Subject: Small tilting rotary table for our milling customers

We sell bench milling machines to model makers, repair shops and training workshops. They keep asking for a hand-cranked rotary table that also tilts, so that they can drill holes at set angles and mill arcs. We expect to sell 1,500 a year at a middle price.

It should take parts up to 90 mm across, held with the M6 clamps and DIN 508 nuts for 8 mm slots that they already own, and centred on a 10 mm plug. Angles must read to a quarter of a degree, with no more than 0.2 degrees of play. A full turn should take under a minute, with no more than 50 N at the hand while cutting. It must tilt anywhere from flat to upright, read in whole degrees, and come back to both ends without measuring.

Allow for 500 N straight down at the centre of the work face at any tilt, and 5 N m of cutting torque about the table's axis. It must also lock against that torque.

Headroom is short. The work face may be at most 70 mm above the machine table when flat, and the centre at most 85 mm when upright. Lying flat, nothing may stand above the work face, because plates overhang it. The crank must turn fully at every tilt. The machine table is 145 mm wide, and the base must stand wholly on it, bolted by M8 screws into the middle 10 mm T-slot. One person lifts it on and off, so keep it under 5.5 kg.

It will live in chips and cutting oil, and owners must be able to take up wear with ordinary keys.

The maker is a general machine shop. Its gear hobber feeds only straight across a blank, and the volume will not pay for dies.

# The design

**Getting it low enough**

The two height limits settle the layout. A cradle with its tilt axis through the middle of the platter is the obvious choice, because the work hardly moves as it tilts. But upright, the rim of a 110 mm platter hangs 55 mm below that axis, and an 11 mm base plate with a little air puts the axis 67 mm up. Flat, the trunnions may not stand above the work face, so a 12 mm pin with 6 mm of iron round it must lie 12 mm below it. That puts the face at 79 mm, over the 70 allowed.

So I hinge the housing at its edge. The pin is 12 mm, 51 mm from the spindle and 24 mm above the sole, which leaves nearly 4 mm of iron between its bore and the gear cavity. Upright, the centre stands at 51 + 24 = 75 mm. The pin lies 39 mm behind the work face, so the flat height is 24 + 39 = 63 mm. The housing's heel has to swing past the base plate. A square corner would reach 13.5 mm from the pin, with only 13 mm there, so I round it to 10 mm radius and it reaches 10.

The price of an edge hinge is torque on the tilt clamp: 500 N at 51 mm is 25.5 N m, about 27 with the head's own weight. One M8 bolt runs in an arc slot in a quadrant, 26 mm from the pin. Tightened to 22 N m it pulls about 16 kN. At a friction of 0.15 the face between quadrant and housing holds 16,000 × 0.15 × 0.026 = 62 N m, and 42 N m if it is oily. The housing is 100 mm wide between cheeks 100.2 mm apart, and the bolt draws it against the quadrant, so the small ear opposite isn't bent.

Both ends of the tilt get a screwed stop, set at assembly and locked: a steel button under the housing when flat, and an M6 screw in a low web when upright. The quadrant carries a line for each degree. Its rim is cut to 37 mm radius, because the platter overhangs the housing by 5 mm on each side and sweeps past 38 mm from the pin.

**Turning and holding the platter**

The platter is 110 mm across and 14 mm thick. Beside a 90 mm part, a 13 mm nut needs 2 × (45 + 3 + 6.5) = 109 mm to lie wholly in its slot; on a 100 mm platter the nuts would overhang the slot ends beside parts above about 80 mm. The 8 mm slots leave lips 4.5 mm thick. An M6 clamp pulling 5 kN through a 13 mm nut bends them to about 115 MPa, which is too much to ask of grey iron under careless hands, so the platter is C45 steel.

For support I weigh two ball bearings on the spindle against a broad sliding face. In a housing 35 mm deep the bearings would sit some 15 mm apart, so any give in them would show more than threefold at the rim. I let the platter run on a ring face of 87 to 100 mm diameter instead, and use one sealed 6002 bearing to centre it. Outside that ring the platter's rim stands 0.3 mm clear, as the housing is only 100 mm wide. A flange on the spindle's end pulls the platter down through the bearing's inner ring. Upright, 500 N at the face acts 42.5 mm from the bearing and tries to tip the platter over the ring's outer edge with 500 × 42.5 / 50 = 425 N, so the flange screw is set to 450 N. That costs about 2 N m of drag. A jam screw locks the setting, and wear is taken up the same way.

The drive is a worm, since it allows both arcs and set angles. At 72 : 1 the same 45 mm wheel would have teeth half the size, and a turn would take 72 seconds at 60 rpm. At 36 : 1 it takes 36 seconds, one crank turn is exactly 10 degrees, and a dial with 60 lines reads 10 minutes of arc. The module is 1.25 and the centre distance 30 mm.

Cutting torque plus drag is 7 N m, or 310 N at the teeth. The worm needs about 0.44 N m for that and its thrust shoulder 0.2, so the hand gives some 30 N on a pin at 21.5 mm radius. The lead angle is 4.8 degrees, so the cutter can't drive the worm back unless friction falls below about 0.08.

I carry the worm overhung in one long sleeve, because a second bearing beyond it would need another bored boss across the cavity. The shaft's weakest section there, 9.6 mm, sees about 60 MPa, or 80 with 500 N pressing on the platter. The sleeve's shank is 0.3 mm eccentric, so turning its collar moves the worm towards or away from the wheel. That sets the mesh and later takes up wear.

The worm slants 26.5 degrees outwards. Run straight back, the crank pins would pass 7 mm above the machine table with fingers round them. Slanted, their lowest point falls just beyond the edge of a 145 mm table.

For drilling, a brass thumb screw with a 60 degree cone wedges on a sloping groove in the platter's skirt and pulls the platter on to the ring face. Its head stands 5.6 mm outside the platter's rim, to leave room for fingers. At 0.3 N m from the fingers it pushes with about 300 N, which makes 600 N on the flank and 520 N downwards. With friction at 0.12, the two faces together hold about 6 N m.

**Making 1,500 a year**

Base and body are grey iron, sand cast. Patterns are affordable at this volume, and milling the body from solid would turn more than a third of a block to chips. Casting asks for draft, fillets and 2 mm of stock on the working faces. The hinge block and worm boss are both thick with thin walls between, so each needs its own riser.

Platter, shafts, dial, handwheel and small pieces are turned from bar. The wheel is aluminium bronze and separate from the platter, so that the hob can run out; four M4 screws hold it. The worm is 42CrMo4, nitrided, with a ground journal running directly in the iron sleeve. Bearing, ball oilers, washers and standard screws are bought.

Assembly starts with oilers and bearing pressed into the body. The platter with its wheel goes in, then flange, preload and jam screw. The worm is wound into mesh, and sleeve, washer, dial and handwheel follow; the end screw sets 0.01 mm of end play. The worm is run in, cleaned and greased, and the sleeve is set and locked. The thumb screw goes in. The button and stop screw go into the base, then the head goes between the ears, the pin is pushed through, the clamp is fitted and the stops are set.

**Check against the brief**

- Parts to 90 mm with M6 clamps: the nuts fit, needing 109 of the platter's 110 mm. Beside a 90 mm part only 3 mm of flat face is left outside the bolt for the clamp's heel, so that is to be tested with clamps that customers own; if they can't stand there, the platter must grow. 10 mm plug: met, by a 10 H7 bore.
- Reading: met, 10 minutes of arc. Tilt reads in degrees, with a stop at each end: met.
- Play: 0.06 mm in teeth, end play, journal and the spindle's fit in its bearing, at 22.6 mm radius, is 0.15 degrees. With both fits at their loose ends it is 0.084 mm or 0.21 degrees, a miss, so worm shafts and sleeves must be paired by size; to be tested.
- Full turn: met, 36 seconds. Hand force: about 30 N, and about 40 if 500 N presses on the platter at the same time; met by calculation.
- 500 N at any tilt: the clamp meets it. Upright, the preload is 450 N against the 425 needed before the platter's own weight, and it is set by feel. A higher preload, its drag and the screw's torque must be worked out before release, then tested. Work standing further out will lift the rim slightly.
- Lock, 5 N m: about 6, but 4.9 if everything is oiled, as the ring face always is. The preload's drag adds about 2, but finger torque varies; to be tested, and a second screw added if it slips. The lip under the groove is only 0.9 mm thick at its edge, so the screw is for fingers, never pliers.
- Heights: met, 63 and 75 mm. Flat, the quadrant tops out at 61 mm and the handwheel just under 60: met.
- Crank clearance: met. The rim passes 5 mm above the table when flat, the worst position. On a wider table fingers will be cramped.
- Base on the table: met, 126 mm wide and at most 66 mm from the slot, with two M8 screws into it. The body covers the hold-down screws when flat, so it must be stood up to bolt down.
- Mass: estimated 5.0 kg; to be weighed.
- Chips and oil: the bearing is sealed and the platter joint close and oiled, but it has no seal; to be tested.
- Wear taken up with keys: met, at sleeve and flange.
- Middle price: not costed.

The weakest point is the wheel. Hobbed straight across, it has no throat and first touches the worm at a point, beyond the bronze's yield. The hard worm must bed itself in about 3 mm wide before delivery. I estimate 460 to 620 MPa after that at 7 N m. With 500 N on the platter the drag rises from 2 to 4.2 N m and the pressure to between 530 and 710 MPa, so the wear of the teeth is still to be tested at 9.2 N m. First, the pressure that this bronze can bear has to be set against these figures; if it is lower, the wheel needs a stronger bronze or larger teeth.

design.py (build123d, millimetres) builds the pieces and their assembly, and ends with product, the parts list, where each made piece names the folder of its shop programs. Its other words: bodies: what moves as one, the first standing still; joins: how the copies of a body hold; joints: a tree, each at 0 in the pose drawn; after: joints that move first; holds_by: the pair that keeps a setting, or hand, or load; stops: copies that meet at the end of a range; couples: gears, screws, belts and cables; order: each copy with the way it comes from, and how far; show: about six seconds of the product at work; stands: false if it is held, hung or bolted down; mounted: what a wall, door or bench holds; comes_out: pulls right out; hosted: borne by the machine named in part_of; part_of: the larger machine; carries: the load of its use; yearly: how many are made in a year; spec: the ratings, loads, sizes and flows of such a product; lead: screwed in along its way.

FILE: design.py
"""Tilting rotary table, 110 mm, 36 : 1, standing upright."""
from math import acos, cos, degrees, pi, radians, sin, sqrt, tan

from build123d import *


# Main sizes
CENTRE_HEIGHT, FLAT_HEIGHT = 75, 63
PIVOT_Z, PIVOT_D = 24, 12
PIVOT_Y = FLAT_HEIGHT - PIVOT_Z
RUN, SLIP, PRESS = 0.04, 0.02, 0.03  # on the diameter of the shaft
EDGE = 0.5  # chamfer of turned edges, the sole and the body's corners
BREAK = 0.3  # of the other cut edges that a hand meets
DRAFT, STOCK = 1.2, 2  # of the castings
TICK_DEPTH, TICK_ANGLE = 0.15, 60
KNURL_PITCH, KNURL_DEPTH = 1, 0.3
DIAMONDS, DIAMOND_DEPTH, DIAMOND_ANGLE = 90, 0.45, 30
SET_D, SET_L = 5, 8  # set screws
NECK_W, NECK_DEPTH = 5, 0.5  # grooves that their tips bear in
TIP_D, TIP_L, TIP_OUT = 0.48, 0.47, 0.23  # brass tips of set screws, in thread diameters
JAM_D, JAM_L = 6, 6  # set screws that lock an adjusting screw end to end
UNDERCUT_W, UNDERCUT_DEPTH = 2, 0.2

# Platter: z = 0 is the face that runs on the body
PLATTER_D, PLATTER_T, PLATTER_EDGE = 110, 14, 0.8
FACE_D, RIM_GAP = 100, 0.3  # outside the running face the rim stands clear of the body
SLOT_W, SLOT_LIP, TEE_W, SLOT_DEPTH = 8, 4.5, 14.5, 11  # DIN 650 size 8 in width, but shallower; a DIN 508 M6 nut stays 0.5 under the face
RING_RADII, RING_DEPTH = (17, 25.5, 34, 42.5), 0.8
MOUTH_D, SLOT_EDGE = 16.5, 0.4
PLUG_D, PLUG_DEPTH = 10, 9  # 10 H7 for a centring plug, depth
RIM_TICKS, RIM_TICK_L = 360, {10: 5, 5: 4, 1: 2.8}  # length of every 10th, every 5th and each
SKIRT_D, SKIRT_Z, HUB_D, HUB_Z = 85, -7.3, 38, -12.5
SEAT_D, SEAT_Z, SPINDLE_D, SPINDLE_Z = 18, -22, 14.99, -32  # 15 g6, so that the bearing slides as it is preloaded
SPINDLE_SCREW, SPINDLE_SCREW_L, SPINDLE_TAP, SPINDLE_CLEAR = 6, 16, 18, 6.6  # open to the centre hole for the jam screw

# Worm gear
MODULE, TEETH, HELIX, PRESSURE, CENTRES = 1.25, 36, 4.8, 20, 30
BACKLASH = 0.02  # as set by the sleeve, once the worm is run in to bear 3 wide; the flanks are drawn as hobbed
WHEEL_PD = MODULE * TEETH / cos(radians(HELIX))
WHEEL_D, WHEEL_T = WHEEL_PD + 2 * MODULE, 8  # hobbed straight across, as the hobber has no radial infeed for a throat
LEAD = pi * WHEEL_PD / TEETH
WORM_PD, WORM_D, WORM_ROOT, WORM_NECK = 2 * CENTRES - WHEEL_PD, 17.3, 11.7, 11.3
WHEEL_PCD, WHEEL_SCREWS, WHEEL_SCREW, WHEEL_TAP, WHEEL_DRILL = 28, 4, 4, 8, 10.5
WHEEL_CLEAR, WHEEL_CBORE_D, WHEEL_CBORE, WHEEL_EDGE = 4.5, 7.5, 4.4, 1  # the bore's chamfer clears the radius at the hub

# Bearing 6002-2RS (ISO 15) and flange
# The flange stands clear of the spindle's end: its screw draws the platter on to the ring face with 450 N, and takes up wear
BEARING_BORE, BEARING_D, BEARING_W, BEARING_RING, BEARING_Z = 15, 32, 9, 20.4, -24
HOUSING_D, LIP_D = 31.99, 28  # 32 M6
FLANGE_D, FLANGE_T, FLANGE_HOLE, FLANGE_SINK = 21, 3, 8.5, 13.44

# Body: z = 0 is the ring face, the spindle stands at the origin
BODY_W, BODY_T, BODY_FRONT, BODY_BACK, BODY_EDGE = 100, 35, -60, 52, 0.6
CORNER_X, CORNER_Y = 20.5, 25  # ends of the cut corner
RELIEF_X, RELIEF_Y, RELIEF_R, RELIEF_DEPTH, RELIEF_FILLET = 15, 29.5, 50.3, 20, 3.5
WORM_ANGLE, WORM_Z = 26.5, -16.5
BOSS_FACE, BOSS_SIDE, BOSS_L, BOSS_ROOT = 58, 49, 15, 13
BOSS_FILLET = 12  # for a sound wall round the sleeve's bore
HEEL_R = 10
CAVITY_D, CAVITY_Z, CAVITY_DRAFT, NAVE_D, NAVE_Z = 84, -28, 2, 41, -21
RECESS_D, RECESS_Z = SKIRT_D + 2, -8  # machined close round the skirt
LUG_X, LUG_R, LUG_Z = 36, 10, -17  # keeps the clamp bolt's hole blind
SLEEVE_BORE_END, SLEEVE_SCREW_AT = 12, 51  # end of the bore
INDEX_ANGLE, INDEX_L = 157, 5
HINGE_Y, HINGE_Z = PIVOT_Z - CENTRE_HEIGHT, PLATTER_T - PIVOT_Y

# Drive: places along the worm's axis, from the point of mesh
WORM_FROM, WORM_TO, SHOULDER_FROM, SHOULDER_TO = -9, 11, 17, 21
SHAFT_D, JOURNAL_D, THRUST_D, THRUST_T = 10, 9.98, 16, 1  # 10 H7/f6
END_PLAY, TAKE_UP = 0.01, 0.5  # the shaft ends short of the handwheel's floor: the end screw sets the play, the set screw locks it
SLEEVE_D, SLEEVE_FROM = 18, SHOULDER_TO + END_PLAY
ECCENTRIC = 0.3  # of the sleeve's shank: turning the collar sets the mesh and takes up wear
COLLAR_D, COLLAR_TO = 36, 66.5
DIAL_D, DIAL_L, DIAL_KNURL, DIAL_GAP = 36, 14, 4.5, 0.2
DIAL_FROM = COLLAR_TO + DIAL_GAP
DIAL_TICKS, DIAL_TICK_L = 60, {6: 4.5, 1: 2.5}  # 10 minutes of arc each
DIAL_RECESS, DIAL_SCREW, DIAL_SCREW_L, DIAL_SCREW_AT = 17, 4, 10, 7
HAND_FROM = DIAL_FROM + DIAL_L
HAND_D, HAND_T, HAND_L, HAND_EDGE = 54.5, 13.5, 22, 0.8
HAND_HUB_D, HAND_BORE, HAND_SCREW_AT = 26, 12, 4.2
HAND_CBORE_D, HAND_CBORE, HAND_CLEAR = 10, 6.5, 5.5
SHAFT_TO = HAND_FROM + HAND_BORE - TAKE_UP
FLAT_AT, FLAT_L, END_SCREW, END_TAP, END_DRILL = 4.3, 11, 5, 10.5, 14
HANDLE_D, HANDLE_R, HANDLE_ANGLE, LONG_HANDLE, SHORT_HANDLE = 7.5, 21.5, 231, 29.5, 19
LONG_TIP, SHORT_TIP = 2.5, 1
STEM_D, STEM_L, STEM_DRILL = 6, 8, 11  # the stems are straight-knurled

# Lock screw: its cone wedges on the flank of a groove in the skirt and draws the platter down
LOCK_ANGLE, LOCK_Z, LOCK_D, LOCK_L, LOCK_HEAD_D, LOCK_HEAD_L = 50, -5, 5, 19.5, 11.5, 8
LOCK_TIP_D, LOCK_CONE, LOCK_IN = 1.2, 30, 1.4
LOCK_TIP_L = (LOCK_D - LOCK_TIP_D) / 2 / tan(radians(LOCK_CONE))
LOCK_RELIEF_D, LOCK_RELIEF_L = 3.9, 1.6
GROOVE_DEPTH, GROOVE_TOP = 2, -2.5
GROOVE_ROOT, GROOVE_EDGE = (LOCK_Z - LOCK_TIP_D / 2 - (LOCK_IN - depth) * tan(radians(LOCK_CONE)) for depth in (GROOVE_DEPTH, 0))

# Oil ways: two ball oilers in the body's back take ISO VG 68 way oil; the teeth are greased at assembly
OILER_D, OILER_L, OILER_BALL, OILER_PRESS, OILER_DRILL, OIL_D = 6, 6, 2.5, 0.02, 7, 3
OIL_R, OIL_ANGLE, OIL_DEPTH = 47, 110, 0.5  # one feeds a groove round the ring face
OIL_AT, OIL_CROSS = 41.5, 2.5  # the other the worm's journal, from which the oil runs on to the thrust face and the mesh

# Base
BASE_LEFT, BASE_RIGHT, BASE_T, BASE_EDGE, ROOT_R = -60, 66, 11, 1.5, 3
BASE_FRONT, FRONT_HALF, FRONT_ANGLE, FRONT_R = 3.5, 16, 18, 20
BASE_BACK, BACK_HALF, BACK_ANGLE = 135, 25, 26
EAR_R, SIDE_PLAY = 18.5, 0.2
CHEEK_Z, CHEEK_L = 12, 85  # foot and reach of the machined cheeks
QUADRANT_FACE, QUADRANT_FRONT = 63, PIVOT_Y - EAR_R + ROOT_R + BASE_EDGE
QUADRANT_R, RIM_CUT, RIM_FROM, RIM_TO = 37, 13, -4, 125  # the platter's rim sweeps past at 38
TILT, TILT_TICK_L = 90, {10: 8, 5: 6, 1: 4}  # a tick a degree
WEB_W, WEB_Y, WEB_T, WEB_Z = 56, 21, 12, 14
STOP_L, STOP_Z = 8, CENTRE_HEIGHT + BODY_FRONT  # a screw in the web, set from below, stops the body upright
PAD_X, PAD_W, PAD_L, PAD_Z = -47.5, 17, 19, 12
BUTTON_X, BUTTON_Y, BUTTON_D, BUTTON_T, BUTTON_SCREW_Z = -46, 97.5, 8, 1.5, 5
BUTTON_Z = FLAT_HEIGHT - PLATTER_T - BODY_T  # stops the body lying flat
BUTTON_STEM_D, BUTTON_STEM_L, BUTTON_RELIEF_D, BUTTON_RELIEF_L = 6, 11.5, 4.6, 2  # threaded, to set the platter level
BUTTON_SLOT_W, BUTTON_SLOT_DEPTH = 1, 1.5  # for a screwdriver from below
EAR_SCREW_X = -55
HOLD_Y, HOLD_D, HOLD_CBORE_D = (61, 121), 9, 16  # for ISO 4762 M8
HOLD_Z = 5.5  # to clear the body lying flat
HOLD_L = 20  # for DIN 508 nuts in the machine's T-slot 10
PIN_FROM, PIN_TO, PIN_CENTRE = -60.5, QUADRANT_FACE, 2.5

# Tilt clamp
CLAMP_R, CLAMP_AF, CLAMP_HEAD_D, CLAMP_HEAD_L, CLAMP_EDGE = 26, 13, 14.8, 17.5, 1.1
CLAMP_D, CLAMP_L, CLAMP_THREAD, CLAMP_SLOT, CLAMP_TAP, CLAMP_DRILL = 8, 30, 18, 8.6, 15.5, 19
WASHER_BORE, WASHER_D, WASHER_T = 8.4, 23, 4  # DIN 6340, thick enough to bridge the slot

PITCH = {4: 0.7, 5: 0.8, 6: 1, 8: 1.25}
CORE = {4: 3.3, 5: 4.2, 6: 5, 8: 6.8}
UP = (Align.CENTER, Align.CENTER, Align.MIN)
DOWN = (Align.CENTER, Align.CENTER, Align.MAX)
CUT = Mode.SUBTRACT


def polar(r, angle):
    return r * cos(radians(angle)), r * sin(radians(angle))


WHEEL_HOLES = [polar(WHEEL_PCD / 2, 360 / WHEEL_SCREWS * (i + 0.5)) for i in range(WHEEL_SCREWS)]
WORM_AXIS = Rot(0, 0, WORM_ANGLE) * Pos(-CENTRES, 0, WORM_Z) * Rot(-90, 0, 0)
SLEEVE_AXIS = WORM_AXIS * Pos(0, ECCENTRIC)
WORM_TURN = -WORM_ANGLE * TEETH % 360  # brings the thread into mesh
HANDLES = [polar(HANDLE_R, HANDLE_ANGLE - WORM_TURN + a) for a in (0, 180)]
LOCK_AXIS = Rot(0, 0, LOCK_ANGLE) * Pos(0, 0, LOCK_Z) * Rot(0, 90, 0)
SLEEVE_SCREWS = [SLEEVE_AXIS * Pos(0, 0, SLEEVE_SCREW_AT) * way for way in (Rot(0, -90, 0), Rot(-90, 0, 0))]
OILERS = [polar(OIL_R, OIL_ANGLE), tuple((WORM_AXIS * Pos(0, 0, OIL_AT)).position)[:2]]
PIVOT_AXIS = Pos(0, PIVOT_Y, PIVOT_Z) * Rot(0, 90, 0)
EAR_SCREW = Pos(EAR_SCREW_X, PIVOT_Y, PIVOT_Z) * Rot(90, 0, 0)
BUTTON_SCREW = Pos(BUTTON_X, BUTTON_Y, BUTTON_SCREW_Z) * Rot(0, -90, 0)


def tick_length(i, lengths):
    return next(length for every, length in lengths.items() if i % every == 0)


def tick(length):
    """An engraved vee along +z, in a face that looks along +x."""
    half = 2 * TICK_DEPTH * tan(radians(TICK_ANGLE / 2))
    with BuildPart() as vee:
        with BuildSketch():
            Polygon((-TICK_DEPTH, 0), (TICK_DEPTH, -half), (TICK_DEPTH, half), align=None)
        extrude(amount=length)
    return vee.part


def rim_scale(d, count, lengths, start=0):
    vees = {length: tick(length) for length in lengths.values()}
    return [Rot(0, 0, start + 360 / count * i) * Pos(d / 2, 0) * vees[tick_length(i, lengths)] for i in range(count)]


def knurl(d, start, end):
    """The grooves of a straight knurl."""
    with BuildPart() as grooves:
        with BuildSketch(Plane.XY.offset(start)), PolarLocations(d / 2, round(pi * d / KNURL_PITCH)):
            RegularPolygon(KNURL_DEPTH, 4)
        extrude(amount=end - start)
    return grooves.part


def rod(d, start, end):
    return Solid.make_cylinder(d / 2, end - start, Plane.XY.offset(start))


def drilled(d, depth):
    """A blind hole along +z, with the drill's point."""
    return rod(d, 0, depth) + Solid.make_cone(d / 2, 0, d / 2 / tan(radians(59)), Plane.XY.offset(depth))


def tapped(d, thread, depth):
    return drilled(CORE[d], depth) + rod(d, 0, thread)


def rims(part, *places):
    """The circular edges at these (diameter, z)."""
    circles = part.edges().filter_by(GeomType.CIRCLE)
    return [e for e in circles for d, z in places if abs(2 * e.radius - d) + abs(e.arc_center.Z - z) < 1e-3]


def base_casting(sole=0):
    """The base as cast, with stock on cheeks, web and pad, and under the sole if that is given."""
    lean, top = tan(radians(DRAFT)), PIVOT_Z + QUADRANT_R + STOCK + 1
    with BuildPart() as casting:
        for radius, reach in ((EAR_R, BASE_LEFT - 1), (QUADRANT_R + STOCK, BASE_RIGHT + 1)):  # ear and quadrant
            with BuildSketch(Plane.YZ) as side:
                with Locations((PIVOT_Y, PIVOT_Z)):
                    Circle(radius)
                    y, z = polar(radius, 3)
                    foot = y + (z + PIVOT_Z) * tan(radians(3))
                    Polygon((-foot, -PIVOT_Z), (foot, -PIVOT_Z), (y, z), (-y, z), align=None)
                if reach > 0:
                    Polygon((-radius, 0), (QUADRANT_FRONT, 0), (QUADRANT_FRONT + top * lean, top), (-radius, top), align=None, mode=CUT)
                    fillet(side.vertices().sort_by(Axis.Y)[-1], 2 * ROOT_R)
                with Locations((-radius, BASE_T)):
                    Rectangle(2 * BASE_BACK, top, align=(Align.MIN, Align.MAX))
                fillet([v for v in side.vertices() if abs(v.Y - BASE_T) < 1e-3 and 0 < v.X < BASE_BACK], ROOT_R)
            extrude(amount=reach)
        with BuildSketch(Plane.XZ) as gap:  # room between them
            half = BODY_W / 2 - STOCK
            low = half - (top - BASE_T) * lean
            Polygon((-low, BASE_T), (low, BASE_T), (half, top), (-half, top), align=None)
            fillet(gap.vertices().group_by(Axis.Y)[0], ROOT_R + 1)
        extrude(amount=BASE_BACK, both=True, mode=CUT)
        with BuildSketch(Plane.XY.offset(-STOCK)) as plan:
            front, back = tan(radians(FRONT_ANGLE)), tan(radians(BACK_ANGLE))
            Polygon((BASE_LEFT, BASE_FRONT - (BASE_LEFT + FRONT_HALF) * front), (-FRONT_HALF, BASE_FRONT), (FRONT_HALF, BASE_FRONT),
                    (BASE_RIGHT, BASE_FRONT + (BASE_RIGHT - FRONT_HALF) * front), (BASE_RIGHT, BASE_BACK - (BASE_RIGHT - BACK_HALF) * back),
                    (BACK_HALF, BASE_BACK), (-BACK_HALF, BASE_BACK), (BASE_LEFT, BASE_BACK + (BASE_LEFT + BACK_HALF) * back), align=None)
            fillet([v for v in plan.vertices() if v.Y > BASE_FRONT + 1], ROOT_R)
            fillet(plan.vertices().group_by(Axis.Y)[0], FRONT_R)
        extrude(amount=top + STOCK, taper=DRAFT, mode=Mode.INTERSECT)
        walls = [f for f in casting.faces() if f.bounding_box().min.Z < 0 < f.bounding_box().max.Z]
        fillet([e for f in walls for e in f.edges() if e.bounding_box().min.Z > 0], BASE_EDGE)
        for x, y, w, l, z in ((0, WEB_Y, WEB_W, WEB_T, WEB_Z), (PAD_X, BUTTON_Y, PAD_W, PAD_L, PAD_Z)):
            with BuildSketch(Plane.XY.offset(BASE_T)), Locations((x, y)):
                RectangleRounded(w, l, ROOT_R)
            extrude(amount=z + STOCK - BASE_T, taper=15)
            fillet(casting.edges(Select.LAST).group_by(Axis.Z)[0], STOCK)
        split(bisect_by=Plane.XY.offset(-sole))
    return casting.part


def tilt_arc(r, width, start, end):
    with BuildSketch() as slot:
        with BuildLine(mode=Mode.PRIVATE):
            arc = CenterArc((0, 0), r, start, end - start)
        SlotArc(arc, width)
    return slot.sketch


def clamp_slot():
    return tilt_arc(CLAMP_R, CLAMP_SLOT, -1, TILT + 1)


def rim_cut():
    """Trues the quadrant's rim for the scale."""
    return tilt_arc(QUADRANT_R + RIM_CUT / 2, RIM_CUT, RIM_FROM, RIM_TO)


def make_base():
    arcs = [clamp_slot(), rim_cut()]
    with BuildPart() as base:
        add(base_casting())
        chamfer(base.edges().group_by(Axis.Z)[0], EDGE)
        with Locations((-SIDE_PLAY / 2, PIVOT_Y, WEB_Z)):  # top of the web
            Box(BODY_W, BASE_BACK, CENTRE_HEIGHT, align=UP, mode=CUT)
        for x, w in ((-BODY_W / 2 - SIDE_PLAY, 10), (BODY_W / 2 - 10, 10), (QUADRANT_FACE, 10)):  # cheeks and clamp face
            with Locations((x, 0, CHEEK_Z)):
                Box(w, CHEEK_L, CENTRE_HEIGHT, align=Align.MIN, mode=CUT)
        with Locations((PAD_X, BUTTON_Y, PAD_Z)):
            Box(PAD_W + 1, PAD_L + 1, 2 * STOCK, align=UP, mode=CUT)
        with BuildSketch(Plane.YZ), Locations((PIVOT_Y, PIVOT_Z)):
            add(arcs)
        extrude(amount=BASE_RIGHT, mode=CUT)
        ticks = rim_scale(2 * QUADRANT_R, 360, TILT_TICK_L, 90)[:TILT + 1]
        add([PIVOT_AXIS * Pos(0, 0, BODY_W / 2) * vee for vee in ticks], mode=CUT)
        add(PIVOT_AXIS * rod(PIVOT_D, BASE_LEFT, BASE_RIGHT), mode=CUT)
        with Locations([(0, y, BASE_T) for y in HOLD_Y]):
            CounterBoreHole(HOLD_D / 2, HOLD_CBORE_D / 2, BASE_T - HOLD_Z)
        with Locations((BUTTON_X, BUTTON_Y, PAD_Z)):
            Hole(BUTTON_STEM_D / 2)
        with Locations((0, WEB_Y, WEB_Z)):
            Hole(JAM_D / 2)
        chamfer(rims(base, (HOLD_D, 0), (JAM_D, 0), (HOLD_CBORE_D, BASE_T)), BREAK)
        add([place * rod(SET_D, 0, EAR_R + 1) for place in (EAR_SCREW, BUTTON_SCREW)], mode=CUT)
    return base.part


def body_outline(skim=0):
    """With that stock on the side that the tilt clamp grips."""
    half, turn = BODY_W / 2, radians(WORM_ANGLE)
    boss = [Vector(-BOSS_SIDE, s).rotate(Axis.Z, WORM_ANGLE) for s in (BOSS_FACE, BOSS_FACE - BOSS_L)]
    with BuildSketch() as outline:
        Polygon((-half, BODY_FRONT), (half + skim, BODY_FRONT), (half + skim, CORNER_Y - skim), (CORNER_X, BODY_BACK),
                ((BODY_BACK * cos(turn) - BOSS_FACE) / sin(turn), BODY_BACK), *boss, (-half, BOSS_ROOT), align=None)
        fillet(outline.vertices().sort_by_distance((-half, BOSS_ROOT))[0], BOSS_FILLET)
        for corner, size in ((boss[0], EDGE), ((-half, BODY_FRONT), EDGE), ((half, BODY_FRONT), EDGE + skim)):
            chamfer(outline.vertices().sort_by_distance(corner)[0], size)
    return outline.sketch


def body_relief():
    """Finger room round the lock screw."""
    with BuildSketch() as relief:
        with Locations((RELIEF_X, RELIEF_Y)):
            Rectangle(RELIEF_R, RELIEF_R, align=Align.MIN)
        Circle(RELIEF_R, mode=CUT)
        fillet(relief.vertices().sort_by_distance((0, 0))[:2], RELIEF_FILLET)
    return relief.sketch


def body_cavity(stock=0):
    """The cast room for the gear, round the bearing's nave"""
    lean = tan(radians(CAVITY_DRAFT))
    with BuildPart() as cavity:
        with BuildSketch(Plane.XZ) as section:
            Polygon((0, NAVE_Z + stock), (NAVE_D / 2 - stock * lean, NAVE_Z + stock), (NAVE_D / 2 + (NAVE_Z - CAVITY_Z) * lean, CAVITY_Z),
                    (CAVITY_D / 2 + CAVITY_Z * lean, CAVITY_Z), (CAVITY_D / 2 + stock * lean, stock), (0, stock), align=None)
            fillet(section.vertices().group_by(Axis.Y)[0], ROOT_R)
        revolve()
        with BuildSketch(Plane.XY.offset(CAVITY_Z)), Locations((LUG_X, HINGE_Y + CLAMP_R)):
            Circle(LUG_R)
        extrude(amount=LUG_Z - CAVITY_Z, taper=CAVITY_DRAFT, mode=CUT)
        fillet(cavity.edges(Select.NEW), STOCK)
    return cavity.part


def make_body():
    with BuildPart() as body:
        extrude(body_outline(), amount=BODY_T, dir=(0, 0, -1))
        chamfer(body.edges().group_by(Axis.Z)[-1], BODY_EDGE)
        fillet(body.edges().group_by(Axis.Z)[0].sort_by(Axis.Y)[0], HEEL_R)
        extrude(body_relief(), amount=RELIEF_DEPTH, dir=(0, 0, -1), mode=CUT)
        add(body_cavity(), mode=CUT)
        add([rod(RECESS_D, RECESS_Z, 0), rod(LIP_D, BEARING_Z, 0), rod(HOUSING_D, -BODY_T, BEARING_Z)], mode=CUT)
        chamfer(rims(body, (RECESS_D, 0), (HOUSING_D, -BODY_T)), BREAK)
        add(SLEEVE_AXIS * rod(SLEEVE_D, SLEEVE_BORE_END, BOSS_FACE), mode=CUT)
        with BuildSketch(Plane.XZ), Locations((OIL_R, 0)):  # oil groove
            RegularPolygon(OIL_DEPTH, 4)
        revolve(mode=CUT)
        for at, end in zip(OILERS, (0, WORM_Z)):
            add([Pos(*at, -BODY_T) * drilled(OILER_D, OILER_DRILL), Pos(*at) * rod(OIL_D, -BODY_T, end)], mode=CUT)
        add([place * rod(SET_D, SLEEVE_D / 4, BODY_T) for place in SLEEVE_SCREWS], mode=CUT)
        add(LOCK_AXIS * rod(LOCK_D, SKIRT_D / 2, RELIEF_R + 1), mode=CUT)
        side = Pos(BODY_W / 2, HINGE_Y, HINGE_Z)
        add(side * Rot(0, -90, 0) * rod(PIVOT_D, 0, BODY_W), mode=CUT)
        add(side * Pos(0, CLAMP_R) * Rot(0, -90, 0) * tapped(CLAMP_D, CLAMP_TAP, CLAMP_DRILL), mode=CUT)
        add(side * Pos(0, QUADRANT_R) * Rot(-90, 0, 0) * tick(INDEX_L), mode=CUT)  # index of the tilt
        add(Rot(0, 0, INDEX_ANGLE) * Pos(PLATTER_D / 2 + INDEX_L, 0) * Rot(0, -90, 0) * tick(INDEX_L), mode=CUT)  # index of the platter
    return body.part


def make_platter():
    floor = PLATTER_T - SLOT_DEPTH
    with BuildPart() as platter:
        add([rod(PLATTER_D, RIM_GAP, PLATTER_T), rod(FACE_D, 0, RIM_GAP)])
        for d, z in ((SKIRT_D, SKIRT_Z), (HUB_D, HUB_Z), (SEAT_D - SLIP, SEAT_Z), (SPINDLE_D, SPINDLE_Z)):
            Cylinder(d / 2, -z, align=DOWN)
        chamfer(rims(platter, (PLATTER_D, PLATTER_T)), PLATTER_EDGE)
        chamfer(rims(platter, (HUB_D, HUB_Z), (SPINDLE_D, SPINDLE_Z)), EDGE)
        chamfer(rims(platter, (PLATTER_D, RIM_GAP)), BREAK)
        with BuildSketch(Plane.XZ), Locations((SKIRT_D / 2, 0)):  # groove for the lock screw
            Polygon((0, GROOVE_TOP), (-GROOVE_DEPTH, GROOVE_TOP), (-GROOVE_DEPTH, GROOVE_ROOT), (0, GROOVE_EDGE), align=None)
        revolve(mode=CUT)
        with BuildSketch(Plane.XZ), Locations([(r, PLATTER_T) for r in RING_RADII]):  # centring rings
            RegularPolygon(RING_DEPTH, 4)
        revolve(mode=CUT)
        for plane in (Plane.XZ, Plane.YZ):  # T-slots
            with BuildSketch(plane), Locations((0, floor)):
                Rectangle(SLOT_W, SLOT_DEPTH, align=(Align.CENTER, Align.MIN))
                Rectangle(TEE_W, SLOT_DEPTH - SLOT_LIP, align=(Align.CENTER, Align.MIN))
                with Locations((0, SLOT_DEPTH)):
                    RegularPolygon(SLOT_W / 2 + SLOT_EDGE, 4)
            extrude(amount=PLATTER_D, both=True, mode=CUT)
        add(rod(MOUTH_D, floor, PLATTER_T), mode=CUT)
        add(Pos(0, 0, floor) * Rot(180, 0, 0) * drilled(PLUG_D, PLUG_DEPTH), mode=CUT)
        with Locations(Pos(0, 0, SPINDLE_Z) * Rot(180, 0, 0)):
            CounterSinkHole(SPINDLE_SCREW / 2, SPINDLE_SCREW / 2 + EDGE, SPINDLE_TAP, 90)
        add(Pos(0, 0, floor) * Rot(180, 0, 0) * drilled(SPINDLE_CLEAR, floor - SPINDLE_Z - SPINDLE_TAP), mode=CUT)
        add([Pos(*at, HUB_Z) * tapped(WHEEL_SCREW, WHEEL_TAP, WHEEL_DRILL) for at in WHEEL_HOLES], mode=CUT)
        add(rim_scale(PLATTER_D, RIM_TICKS, RIM_TICK_L, INDEX_ANGLE), mode=CUT)  # a main tick meets the index with the slots square
    return platter.part


def make_worm_wheel():
    pitch_r, root_r = WHEEL_PD / 2, WHEEL_PD / 2 - 1.25 * MODULE
    base_r = pitch_r * cos(radians(PRESSURE))

    def involute(r):
        angle = acos(min(base_r / r, 1))
        return tan(angle) - angle

    def flank(r, side):
        return polar(r, side * degrees((LEAD / 2 - BACKLASH) / WHEEL_PD + involute(pitch_r) - involute(r)))

    with BuildSketch() as section:
        with BuildSketch(mode=Mode.PRIVATE) as tooth:
            with BuildLine():
                for side in (1, -1):
                    ThreePointArc(flank(base_r, side), flank(pitch_r, side), flank(WHEEL_D / 2, side))
                ThreePointArc(flank(WHEEL_D / 2, 1), (WHEEL_D / 2, 0), flank(WHEEL_D / 2, -1))
                Polyline(flank(base_r, 1), flank(root_r - 1, 1), flank(root_r - 1, -1), flank(base_r, -1))
            make_face()
        Circle(root_r)
        with PolarLocations(0, TEETH):
            add(tooth.sketch)
    twist = degrees(WHEEL_T * tan(radians(HELIX)) / pitch_r)
    with BuildPart() as wheel:
        add(Solid.extrude_linear_with_rotation(section.face().rotate(Axis.Z, -twist / 2), (0, 0, 0), (0, 0, WHEEL_T), twist))
        with Locations((0, 0, WHEEL_T)):
            CounterSinkHole(SEAT_D / 2, SEAT_D / 2 + WHEEL_EDGE, counter_sink_angle=90)
        with Locations([Pos(*at) * Rot(180, 0, 0) for at in WHEEL_HOLES]):
            CounterBoreHole(WHEEL_CLEAR / 2, WHEEL_CBORE_D / 2, WHEEL_CBORE)
    return wheel.part


def worm_gap(d):
    """Width of the worm's groove at that diameter."""
    return LEAD / 2 + (d - WORM_PD) * tan(radians(PRESSURE))


def make_worm_shaft():
    with BuildPart() as turn:
        with BuildLine():
            Helix(LEAD, LEAD, WORM_PD / 2)
        with BuildSketch(Plane.XZ):
            Polygon(*[(d / 2, side * worm_gap(d) / 2) for d, side in ((WORM_ROOT, 1), (WORM_ROOT, -1), (WORM_D + 1, -1), (WORM_D + 1, 1))], align=None)
        sweep(is_frenet=True)
    with BuildPart() as shaft:
        add([rod(WORM_D, WORM_FROM, WORM_TO), rod(WORM_NECK, WORM_TO, SHOULDER_FROM), rod(THRUST_D, SHOULDER_FROM, SHOULDER_TO),
             rod(SHAFT_D - 2 * UNDERCUT_DEPTH, SHOULDER_TO, SHAFT_TO), rod(JOURNAL_D, SHOULDER_TO + UNDERCUT_W, SHAFT_TO)])
        chamfer(rims(shaft, (WORM_D, WORM_FROM), (JOURNAL_D, SHAFT_TO)), EDGE)
        for i in range(round(WORM_FROM / LEAD) - 1, round(WORM_TO / LEAD) + 1):
            add(Pos(0, 0, i * LEAD) * turn.part, mode=CUT)
        with Locations((FLAT_AT, 0, SHAFT_TO)):  # flat for the handwheel's set screw
            Box(SHAFT_D, SHAFT_D, FLAT_L, align=(Align.MIN, Align.CENTER, Align.MAX), mode=CUT)
        add(Pos(0, 0, SHAFT_TO) * Rot(180, 0, 0) * tapped(END_SCREW, END_TAP, END_DRILL), mode=CUT)
    return shaft.part


def make_worm_sleeve():
    with BuildPart() as sleeve:
        with Locations((-ECCENTRIC, 0)):  # shank, grooved for the oil and the set screws, and undercut at the collar
            add(rod(SLEEVE_D - 2 * NECK_DEPTH, SLEEVE_FROM, BOSS_FACE))
            add([rod(SLEEVE_D - SLIP, *land) for land in ((SLEEVE_FROM, OIL_AT - OIL_D / 2), (OIL_AT + OIL_D / 2, SLEEVE_SCREW_AT - NECK_W / 2),
                                                          (SLEEVE_SCREW_AT + NECK_W / 2, BOSS_FACE - UNDERCUT_W))])
        add(rod(COLLAR_D, BOSS_FACE, COLLAR_TO))
        chamfer(rims(sleeve, (SLEEVE_D - SLIP, SLEEVE_FROM), (COLLAR_D, BOSS_FACE)), EDGE)
        add([rod(SHAFT_D, SLEEVE_FROM, COLLAR_TO), Pos(0, 0, OIL_AT) * Rot(0, 90, 0) * rod(OIL_CROSS, 0, SLEEVE_D)], mode=CUT)
        add(Pos(COLLAR_D / 2, 0, COLLAR_TO - INDEX_L) * tick(INDEX_L), mode=CUT)  # index of the dial
    return sleeve.part


def make_dial():
    with BuildPart() as dial:
        Cylinder(DIAL_D / 2, DIAL_L, align=UP)
        chamfer(rims(dial, (DIAL_D, DIAL_L)), EDGE)
        with Locations(Rot(180, 0, 0)):
            CounterBoreHole(SHAFT_D / 2, DIAL_RECESS / 2, THRUST_T - DIAL_GAP)
        add(Pos(0, 0, DIAL_SCREW_AT) * Rot(0, 90, 0) * rod(DIAL_SCREW, 0, DIAL_D), mode=CUT)
        add(knurl(DIAL_D, DIAL_L - DIAL_KNURL, DIAL_L), mode=CUT)
        add(rim_scale(DIAL_D, DIAL_TICKS, DIAL_TICK_L), mode=CUT)
    return dial.part


def make_handwheel():
    with BuildPart() as groove:
        with BuildSketch():
            RegularPolygon(DIAMOND_DEPTH, 4)
        extrude(amount=0.7 * HAND_T, both=True)
    with BuildPart() as wheel:
        add([rod(HAND_HUB_D, 0, HAND_L), rod(HAND_D, HAND_L - HAND_T, HAND_L)])
        chamfer(rims(wheel, (HAND_D, HAND_L), (HAND_D, HAND_L - HAND_T)), HAND_EDGE)
        add(rod(SHAFT_D, 0, HAND_BORE), mode=CUT)
        with Locations((0, 0, HAND_L)):
            CounterBoreHole(HAND_CLEAR / 2, HAND_CBORE_D / 2, HAND_CBORE)
        chamfer(rims(wheel, (HAND_HUB_D, 0), (SHAFT_D, 0), (HAND_CBORE_D, HAND_L)), BREAK)
        add([Pos(*at, HAND_L) * Rot(180, 0, 0) * drilled(STEM_D, STEM_DRILL) for at in HANDLES], mode=CUT)
        add(Pos(0, 0, HAND_SCREW_AT) * Rot(0, 90, 0) * rod(SET_D, 0, HAND_HUB_D), mode=CUT)
        for lean in (DIAMOND_ANGLE, -DIAMOND_ANGLE):  # diamond knurl
            with PolarLocations(HAND_D / 2, DIAMONDS, 1):
                add(Pos(0, 0, HAND_L - HAND_T / 2) * Rot(lean, 0, 0) * groove.part, mode=CUT)
    return wheel.part


def handle(length, tip):
    with BuildPart() as pin:
        Cylinder(HANDLE_D / 2, length, align=UP)
        Cylinder((STEM_D + PRESS) / 2, STEM_L, align=DOWN)
        fillet(rims(pin, (HANDLE_D, length)), tip)
        chamfer(rims(pin, (STEM_D + PRESS, -STEM_L)), EDGE)
    return pin.part


def make_long_handle():
    return handle(LONG_HANDLE, LONG_TIP)


def make_short_handle():
    return handle(SHORT_HANDLE, SHORT_TIP)


def make_lock_screw():
    with BuildPart() as screw:
        Cone(LOCK_TIP_D / 2, LOCK_D / 2, LOCK_TIP_L, align=UP)
        add([rod(LOCK_D, LOCK_TIP_L, LOCK_L - LOCK_RELIEF_L), rod(LOCK_RELIEF_D, LOCK_L - LOCK_RELIEF_L, LOCK_L), rod(LOCK_HEAD_D, LOCK_L, LOCK_L + LOCK_HEAD_L)])
        chamfer(rims(screw, (LOCK_HEAD_D, LOCK_L), (LOCK_HEAD_D, LOCK_L + LOCK_HEAD_L)), EDGE)
        add(knurl(LOCK_HEAD_D, LOCK_L, LOCK_L + LOCK_HEAD_L), mode=CUT)
    return screw.part


def make_clamp_bolt():
    with BuildPart() as bolt:
        Cylinder(CLAMP_HEAD_D / 2, CLAMP_HEAD_L, align=UP)
        chamfer(bolt.edges().filter_by(GeomType.CIRCLE), CLAMP_EDGE)
        with BuildSketch():
            RegularPolygon(CLAMP_AF / 2, 6, major_radius=False)
        extrude(amount=CLAMP_HEAD_L, mode=Mode.INTERSECT)
        Cylinder(CLAMP_D / 2, CLAMP_L, align=DOWN)
        chamfer(rims(bolt, (CLAMP_D, -CLAMP_L)), 2 * EDGE)
    return bolt.part


def make_tilt_pin():
    d = PIVOT_D - RUN
    with BuildPart() as pin:
        add([rod(PIVOT_D - 2 * NECK_DEPTH, PIN_FROM, PIN_TO), rod(d, PIN_FROM, EAR_SCREW_X - NECK_W / 2), rod(d, EAR_SCREW_X + NECK_W / 2, PIN_TO)])
        chamfer(rims(pin, (d, PIN_FROM), (d, PIN_TO)), EDGE)
        with Locations((0, 0, PIN_FROM)):  # centre hole
            Cone(PIN_CENTRE / 2, 0, PIN_CENTRE * cos(radians(30)), align=UP, mode=CUT)
    return pin.part


def make_rest_button():
    with BuildPart() as button:
        add([rod(BUTTON_STEM_D, -BUTTON_STEM_L, -BUTTON_RELIEF_L), rod(BUTTON_RELIEF_D, -BUTTON_RELIEF_L, 0), rod(BUTTON_D, 0, BUTTON_T)])
        chamfer(rims(button, (BUTTON_STEM_D, -BUTTON_STEM_L), (BUTTON_D, BUTTON_T)), EDGE)
        with Locations((0, 0, -BUTTON_STEM_L)):
            Box(BUTTON_D, BUTTON_SLOT_W, BUTTON_SLOT_DEPTH, align=UP, mode=CUT)
    return button.part


def make_retaining_flange():
    with BuildPart() as flange:
        Cylinder(FLANGE_D / 2, FLANGE_T, align=DOWN)
        chamfer(rims(flange, (FLANGE_D, 0)), EDGE)
        CounterSinkHole(FLANGE_HOLE / 2, FLANGE_SINK / 2, counter_sink_angle=90)
    return flange.part


# Bought parts
def make_ring(bore, d, t):
    with BuildPart() as ring:
        Cylinder(d / 2, t, align=UP)
        Hole(bore / 2)
    return ring.part


def make_bearing_outer():
    with BuildPart() as ring:
        add(make_ring(BEARING_RING + 0.1, BEARING_D, BEARING_W))
        add([rod(LIP_D, 0, 0.3), rod(LIP_D, BEARING_W - 0.3, BEARING_W)], mode=CUT)  # seals
    return ring.part


def make_oiler():
    with BuildPart() as oiler:
        Cylinder((OILER_D + OILER_PRESS) / 2, OILER_L, align=UP)
        chamfer(rims(oiler, (OILER_D + OILER_PRESS, OILER_L)), EDGE)
        Cylinder(OILER_BALL / 2, OILER_BALL / 4, align=UP, mode=CUT)
        Sphere(OILER_BALL / 2, align=UP)
    return oiler.part


def make_screw(d, length, key, cap=0, sunk=0):
    """A socket screw: with a cap or a countersunk head of that diameter, or without a head."""
    with BuildPart() as screw:
        Cylinder(d / 2, length, align=DOWN)
        chamfer(rims(screw, (d, -length)), min(0.12 * d, 0.6))
        if cap:
            Cylinder(cap / 2, d, align=UP)
            chamfer(rims(screw, (cap, d)), 0.09 * d)
        if sunk:
            Cone(d / 2, sunk / 2, (sunk - d) / 2, align=DOWN)
        with BuildSketch(Plane.XY.offset(d if cap else 0)):
            RegularPolygon(key / 2, 6, major_radius=False)
        extrude(amount=-(0.44 if sunk else 0.55) * d, mode=CUT)
    return screw.part


def make_brass_tip(d):
    with BuildPart() as tip:
        Cylinder(TIP_D * d / 2, TIP_L * d, align=UP)
    return tip.part


def make_tipped_screw(d, length):
    """The steel of a set screw whose brass tip ends at the origin."""
    with BuildPart() as screw:
        add(Pos(0, 0, length) * make_screw(d, length - TIP_OUT * d, d / 2))
        add(make_brass_tip(d), mode=CUT)
    return screw.part


# Places in the product
BASE_AT = Pos(0, 0, HOLD_L - HOLD_Z)  # the sole, on the machine's table
PIN_AT = BASE_AT * PIVOT_AXIS
BODY_AT = BASE_AT * Pos(0, PLATTER_T, CENTRE_HEIGHT) * Rot(90, 0, 0)
SLEEVE_AT = BODY_AT * WORM_AXIS
WORM_AT = SLEEVE_AT * Rot(0, 0, WORM_TURN)
HAND_AT = WORM_AT * Pos(0, 0, HAND_FROM)
DIAL_AT = SLEEVE_AT * Pos(0, 0, DIAL_FROM) * Rot(0, 0, 90)
DIAL_TIP_AT = DIAL_AT * Pos(JOURNAL_D / 2, 0, DIAL_SCREW_AT) * Rot(0, 90, 0)
BUTTON_TIP_AT = BASE_AT * BUTTON_SCREW * Pos(0, 0, BUTTON_STEM_D / 2)
STOP_AT = BASE_AT * Pos(0, WEB_Y, STOP_Z - STOP_L) * Rot(180, 0, 0)
LOCK_AT = BODY_AT * LOCK_AXIS * Pos(0, 0, SKIRT_D / 2 - LOCK_IN)
BEARING_AT = BODY_AT * Pos(0, 0, BEARING_Z - BEARING_W)
FLANGE_AT = BEARING_AT * Pos(0, 0, -FLANGE_T) * Rot(180, 0, 0)
CLAMP_AT = BASE_AT * Pos(QUADRANT_FACE, PIVOT_Y, PIVOT_Z + CLAMP_R) * Rot(0, 90, 0)


def on_neck(d):
    return Pos(0, 0, d / 2 - NECK_DEPTH + SET_L)


def axis_of(place):
    return {"at": list(place.position), "axis": list(place.z_axis.direction)}

if __name__ == "__main__":
    set_screw, jam_screw, oiler = make_screw(SET_D, SET_L, 2.5), make_screw(JAM_D, JAM_L, 3), make_oiler()
    wheel_screw, hold_screw = make_screw(WHEEL_SCREW, 10, 3, cap=7), make_screw(8, HOLD_L, 6, cap=13)
    assembly = Compound(children=[
        BASE_AT * make_base(),  # Base-1
        BASE_AT * Pos(BUTTON_X, BUTTON_Y, BUTTON_Z - BUTTON_T) * make_rest_button(),  # Rest button-1
        BUTTON_TIP_AT * make_tipped_screw(SET_D, SET_L),  # Button screw-1
        BUTTON_TIP_AT * make_brass_tip(SET_D),  # Button screw tip-1
        STOP_AT * make_screw(JAM_D, STOP_L, 3),  # Stop screw-1
        STOP_AT * Pos(0, 0, JAM_L) * jam_screw,  # Jam screw-1
        PIN_AT * make_tilt_pin(),  # Tilt pin-1
        BASE_AT * EAR_SCREW * on_neck(PIVOT_D) * set_screw,  # Set screw-1
        *[BASE_AT * Pos(0, y, HOLD_Z) * hold_screw for y in HOLD_Y],  # Hold-down screw
        BODY_AT * make_body(),  # Body-1
        *[BODY_AT * Pos(*at, -BODY_T) * oiler for at in OILERS],  # Oiler
        BEARING_AT * make_bearing_outer(),  # Bearing outer ring-1
        BEARING_AT * make_ring(BEARING_BORE, BEARING_RING, BEARING_W),  # Bearing inner ring-1
        BODY_AT * make_platter(),  # Platter-1
        BODY_AT * Pos(0, 0, HUB_Z - WHEEL_T) * make_worm_wheel(),  # Worm wheel-1
        *[BODY_AT * Pos(*at, HUB_Z - WHEEL_T + WHEEL_CBORE) * Rot(180, 0, 0) * wheel_screw for at in WHEEL_HOLES],  # Wheel screw
        FLANGE_AT * make_retaining_flange(),  # Retaining flange-1
        FLANGE_AT * make_screw(SPINDLE_SCREW, SPINDLE_SCREW_L, 4, sunk=FLANGE_SINK),  # Flange screw-1
        FLANGE_AT * Pos(0, 0, -SPINDLE_SCREW_L - JAM_L) * Rot(180, 0, 0) * jam_screw,  # Jam screw-2
        SLEEVE_AT * Rot(0, 0, -90) * make_worm_sleeve(),  # Worm sleeve-1
        *[BODY_AT * place * on_neck(SLEEVE_D) * set_screw for place in SLEEVE_SCREWS],  # Set screw
        WORM_AT * make_worm_shaft(),  # Worm shaft-1
        WORM_AT * Pos(0, 0, COLLAR_TO) * make_ring(SHAFT_D, THRUST_D, THRUST_T),  # Thrust washer-1
        DIAL_AT * make_dial(),  # Dial-1
        DIAL_TIP_AT * make_tipped_screw(DIAL_SCREW, DIAL_SCREW_L),  # Dial screw-1
        DIAL_TIP_AT * make_brass_tip(DIAL_SCREW),  # Dial screw tip-1
        HAND_AT * make_handwheel(),  # Handwheel-1
        HAND_AT * Pos(FLAT_AT + SET_L, 0, HAND_SCREW_AT) * Rot(0, 90, 0) * set_screw,  # Set screw-4
        HAND_AT * Pos(0, 0, HAND_L - HAND_CBORE) * make_screw(END_SCREW, 12, 4, cap=8.5),  # Handwheel screw-1
        HAND_AT * Pos(*HANDLES[0], HAND_L) * make_long_handle(),  # Long handle-1
        HAND_AT * Pos(*HANDLES[1], HAND_L) * make_short_handle(),  # Short handle-1
        LOCK_AT * make_lock_screw(),  # Lock screw-1
        CLAMP_AT * make_ring(WASHER_BORE, WASHER_D, WASHER_T),  # Clamp washer-1
        CLAMP_AT * Pos(0, 0, WASHER_T) * make_clamp_bolt(),  # Clamp bolt-1
    ])

WORM_WAY, LOCK_WAY = axis_of(WORM_AT)["axis"], axis_of(LOCK_AT)["axis"]
WHEEL_SCREW_COPIES = [f"Wheel screw-{i + 1}" for i in range(WHEEL_SCREWS)]
IRON, FREE_STEEL = "cast iron", "free-cutting steel 11SMnPb30"
ALLOY_STEEL = "alloy steel 42CrMo4"  # cut as sold, at about 30 HRC; the worm is then nitrided
BLUED = "#626875 steel"  # oiled black oxide
BEARING = {"bought": "sealed ball bearing 6002-2RS, 15 x 32 x 9", "material": "bearing steel 100Cr6", "finish": "steel"}


def tipped_screw(name, d, length, grams, tip_grams):
    bought = f"set screw with brass tip M{d} x {length}, socket {d / 2:g}"
    thread = {"male": True, "d": d, "pitch": PITCH[d], "from": [0, 0, TIP_OUT * d], "to": [0, 0, length]}
    return {name: {"bought": bought, "material": "steel, 45H", "finish": "blackened steel", "grams": grams, "threads": [thread]},
            f"{name} tip": {"bought": bought, "material": "brass", "finish": "brass", "grams": tip_grams}}


product = {
    "name": "Tilting rotary table, 110 mm",
    "yearly": 1500,
    "pieces": {
        "Base": {"folder": "base", "material": IRON, "finish": "black paint", "threads": [
            {"male": False, "d": BUTTON_STEM_D, "pitch": PITCH[BUTTON_STEM_D], "from": [BUTTON_X, BUTTON_Y, PAD_Z], "to": [BUTTON_X, BUTTON_Y, 0]}]},
        "Body": {"folder": "body", "material": IRON, "finish": "bright steel", "threads": [
            {"male": False, "d": LOCK_D, "pitch": PITCH[LOCK_D], "from": [*polar(RELIEF_R, LOCK_ANGLE), LOCK_Z], "to": [*polar(RECESS_D / 2, LOCK_ANGLE), LOCK_Z]},
            {"male": False, "d": CLAMP_D, "pitch": PITCH[CLAMP_D], "from": [BODY_W / 2, HINGE_Y + CLAMP_R, HINGE_Z], "to": [BODY_W / 2 - CLAMP_TAP, HINGE_Y + CLAMP_R, HINGE_Z]}]},
        "Platter": {"folder": "platter", "material": "steel C45", "finish": "bright steel"},
        "Worm wheel": {"folder": "worm_wheel", "material": "bronze CuAl10", "finish": "bronze"},
        "Worm shaft": {"folder": "worm_shaft", "material": ALLOY_STEEL, "finish": "bright steel"},
        "Worm sleeve": {"folder": "worm_sleeve", "material": IRON, "finish": BLUED},  # continuous-cast bar: the worm's plain bearing
        "Dial": {"folder": "dial", "material": FREE_STEEL, "finish": "bright steel"},
        "Handwheel": {"folder": "handwheel", "material": FREE_STEEL, "finish": BLUED},
        "Long handle": {"folder": "long_handle", "material": FREE_STEEL, "finish": BLUED},
        "Short handle": {"folder": "short_handle", "material": FREE_STEEL, "finish": BLUED},
        "Lock screw": {"folder": "lock_screw", "material": "brass C360", "finish": "brass", "threads": [
            {"male": True, "d": LOCK_D, "pitch": PITCH[LOCK_D], "from": [0, 0, LOCK_TIP_L], "to": [0, 0, LOCK_L - LOCK_RELIEF_L]}]},
        "Clamp bolt": {"folder": "clamp_bolt", "material": ALLOY_STEEL, "finish": "zinc steel", "threads": [
            {"male": True, "d": CLAMP_D, "pitch": PITCH[CLAMP_D], "from": [0, 0, -CLAMP_L], "to": [0, 0, CLAMP_THREAD - CLAMP_L]}]},
        "Tilt pin": {"folder": "tilt_pin", "material": "steel C45", "finish": "bright steel"},
        "Rest button": {"folder": "rest_button", "material": "steel C45", "finish": "bright steel", "threads": [
            {"male": True, "d": BUTTON_STEM_D, "pitch": PITCH[BUTTON_STEM_D], "from": [0, 0, -BUTTON_STEM_L], "to": [0, 0, -BUTTON_RELIEF_L]}]},
        "Retaining flange": {"folder": "retaining_flange", "material": FREE_STEEL, "finish": "bright steel"},
        "Bearing outer ring": {**BEARING, "grams": 22},
        "Bearing inner ring": {**BEARING, "grams": 8},
        "Oiler": {"bought": "press-in ball oiler DIN 3410 F, 6 x 6", "material": "brass", "finish": "brass", "grams": 0.8},
        "Thrust washer": {"bought": "shim ring 10 x 16 x 1, steel, DIN 988", "material": "steel strip, cold rolled", "finish": "steel", "grams": 1},
        "Wheel screw": {"bought": "ISO4762 M4x10"},
        "Flange screw": {"bought": "ISO10642 M6x16"},
        "Handwheel screw": {"bought": "ISO4762 M5x12", "finish": "zinc steel"},
        "Set screw": {"bought": "ISO4026 M5x8", "finish": "blackened steel"},
        "Stop screw": {"bought": "ISO4026 M6x8", "finish": "blackened steel"},
        "Jam screw": {"bought": "ISO4026 M6x6", "finish": "blackened steel"},
        **tipped_screw("Dial screw", DIAL_SCREW, DIAL_SCREW_L, 0.61, 0.05),
        **tipped_screw("Button screw", SET_D, SET_L, 0.67, 0.09),
        "Clamp washer": {"bought": "hardened clamping washer DIN 6340 8.4 x 23 x 4", "material": "steel C45", "finish": "steel", "grams": 11},
        "Hold-down screw": {"bought": "ISO4762 M8x20", "finish": "blackened steel", "hosted": True},
    },
    "bodies": {
        "base": ["Base-1"],
        "body": ["Body-1", "Bearing outer ring-1", "Worm sleeve-1", "Set screw-2", "Set screw-3", "Oiler-1", "Oiler-2", "Clamp washer-1"],
        "platter": ["Platter-1", "Worm wheel-1", *WHEEL_SCREW_COPIES, "Bearing inner ring-1", "Retaining flange-1", "Flange screw-1", "Jam screw-2"],
        "crank": ["Worm shaft-1", "Thrust washer-1", "Dial-1", "Dial screw-1", "Dial screw tip-1", "Handwheel-1", "Set screw-4",
                  "Handwheel screw-1", "Long handle-1", "Short handle-1"],
        "lock": ["Lock screw-1"],
        "clamp": ["Clamp bolt-1"],
    },
    "joins": [["Bearing outer ring-1", "Body-1", "press"], ["Oiler-1", "Body-1", "press"], ["Oiler-2", "Body-1", "press"],
              ["Long handle-1", "Handwheel-1", "press"], ["Short handle-1", "Handwheel-1", "press"]],  # the wheel, handwheel and M5 set screws also get thread locker
    "joints": [
        {"name": "tilt", "type": "hinge", "on": "base", "moves": "body", "at": list(PIN_AT.position), "axis": [-1, 0, 0], "range": [0, TILT],
         "after": {"clamp": 180}, "holds_by": ["Clamp washer-1", "Base-1"]},  # 22 N m on the bolt squeezes the quadrant between washer and body
        {"name": "clamp", "type": "screw", "on": "body", "moves": "clamp", **axis_of(CLAMP_AT), "pitch": PITCH[CLAMP_D], "range": [0, 3600], "comes_out": True},
        {"name": "lock", "type": "screw", "on": "body", "moves": "lock", **axis_of(LOCK_AT), "pitch": PITCH[LOCK_D], "range": [0, 5040], "comes_out": True},
        {"name": "crank", "type": "hinge", "on": "body", "moves": "crank", **axis_of(WORM_AT), "after": {"lock": 360}},
        {"name": "platter", "type": "hinge", "on": "body", "moves": "platter", **axis_of(BODY_AT), "holds_by": ["Lock screw-1", "Platter-1"]},
    ],
    "couples": [{"follows": "platter", "drive": "crank", "ratio": 1 / TEETH, "between": ["Worm wheel-1", "Worm shaft-1"]}],
    "stops": [{"joint": "tilt", "at": 0, "between": ["Body-1", "Stop screw-1"]}, {"joint": "tilt", "at": TILT, "between": ["Body-1", "Rest button-1"]},
              {"joint": "lock", "at": 0, "between": ["Lock screw-1", "Platter-1"]}, {"joint": "clamp", "at": 0, "between": ["Clamp bolt-1", "Clamp washer-1"]}],
    "order": [
        {"put": ["Base-1"]},
        {"put": ["Rest button-1"], "from": [0, 0, 1], "travel": 20},
        {"put": ["Button screw-1", "Button screw tip-1"], "from": [-1, 0, 0], "travel": 20},
        {"put": ["Stop screw-1"], "from": [0, 0, -1], "travel": 20},
        {"put": ["Jam screw-1"], "from": [0, 0, -1], "travel": 10},
        {"group": "table", "steps": [
            {"put": ["Platter-1"]},
            {"put": ["Worm wheel-1"], "from": [0, 1, 0], "travel": 30},
            {"put": WHEEL_SCREW_COPIES, "from": [0, 1, 0], "travel": 30}]},
        {"group": "handwheel", "steps": [
            {"put": ["Handwheel-1"]},
            {"put": ["Long handle-1", "Short handle-1"], "from": WORM_WAY, "travel": 15}]},
        {"group": "head", "steps": [
            {"put": ["Body-1"]},
            {"put": ["Oiler-1", "Oiler-2"], "from": [0, 1, 0], "travel": 15},
            {"put": ["Bearing outer ring-1", "Bearing inner ring-1"], "from": [0, 1, 0], "travel": 20},
            {"put": ["@table"], "from": [0, -1, 0], "travel": 40},
            {"put": ["Retaining flange-1"], "from": [0, 1, 0], "travel": 15},
            {"put": ["Flange screw-1"], "from": [0, 1, 0], "travel": 25},
            {"put": ["Jam screw-2"], "from": [0, -1, 0], "travel": 40},
            {"put": ["Worm shaft-1"], "from": WORM_WAY, "travel": 75, "lead": LEAD, "at": list(WORM_AT.position)},
            *[{"put": [copy], "from": WORM_WAY, "travel": 80} for copy in ("Worm sleeve-1", "Thrust washer-1", "Dial-1", "@handwheel", "Handwheel screw-1")],
            {"put": ["Set screw-4"], "from": list(HAND_AT.x_axis.direction), "travel": 30},
            {"put": ["Dial screw-1", "Dial screw tip-1"], "from": list(DIAL_AT.x_axis.direction), "travel": 30},
            *[{"put": [f"Set screw-{i + 2}"], "from": axis_of(BODY_AT * place)["axis"], "travel": 20} for i, place in enumerate(SLEEVE_SCREWS)],
            {"put": ["Lock screw-1"], "from": LOCK_WAY, "travel": 20}]},
        {"put": ["@head"], "from": [0, 0, 1], "travel": 70},
        {"put": ["Tilt pin-1"], "from": [-1, 0, 0], "travel": 130},
        {"put": ["Set screw-1"], "from": [0, -1, 0], "travel": 40},
        {"put": ["Clamp washer-1"], "from": [1, 0, 0], "travel": 15},
        {"put": ["Clamp bolt-1"], "from": [1, 0, 0], "travel": 35},
        {"put": ["Hold-down screw-1", "Hold-down screw-2"], "from": [0, 0, 1], "travel": 140},
    ],
    "show": [{"move": {"lock": 360}, "seconds": 0.5}, {"move": {"crank": 1620}, "seconds": 2.5, "steady": True},
             {"move": {"clamp": 180}, "seconds": 0.4}, {"move": {"tilt": TILT}, "seconds": 1.3}, {"move": {"clamp": 0}, "seconds": 0.4},
             {"move": {"crank": 2700}, "seconds": 1.6, "steady": True}, {"move": {"lock": 0}, "seconds": 0.4}],
    "carries": [{"on": ["Platter-1"], "newtons": 500, "way": [0, 1, 0]}],
    "stands": False,
    "mounted": ["Base-1", "Hold-down screw-1", "Hold-down screw-2"],
    "part_of": "milling machine",
    "spec": {"size": [185, 135, None], "grams": 4950,
             "work": [{"drive": "crank", "by": "hand", "out": "platter", "travel": 360 / TEETH, "newtons": 5000}],  # 5 N m at the platter
             "loads": [{"on": "Platter-1", "newtons": 500, "way": [0, 0, -1]}, {"joint": "platter", "newton_metres": 5}],
             "mates": [["Platter-1", "T-slot 8"], ["Platter-1", "shaft seat 6002"], ["Body-1", "housing seat 6002"]]},
}
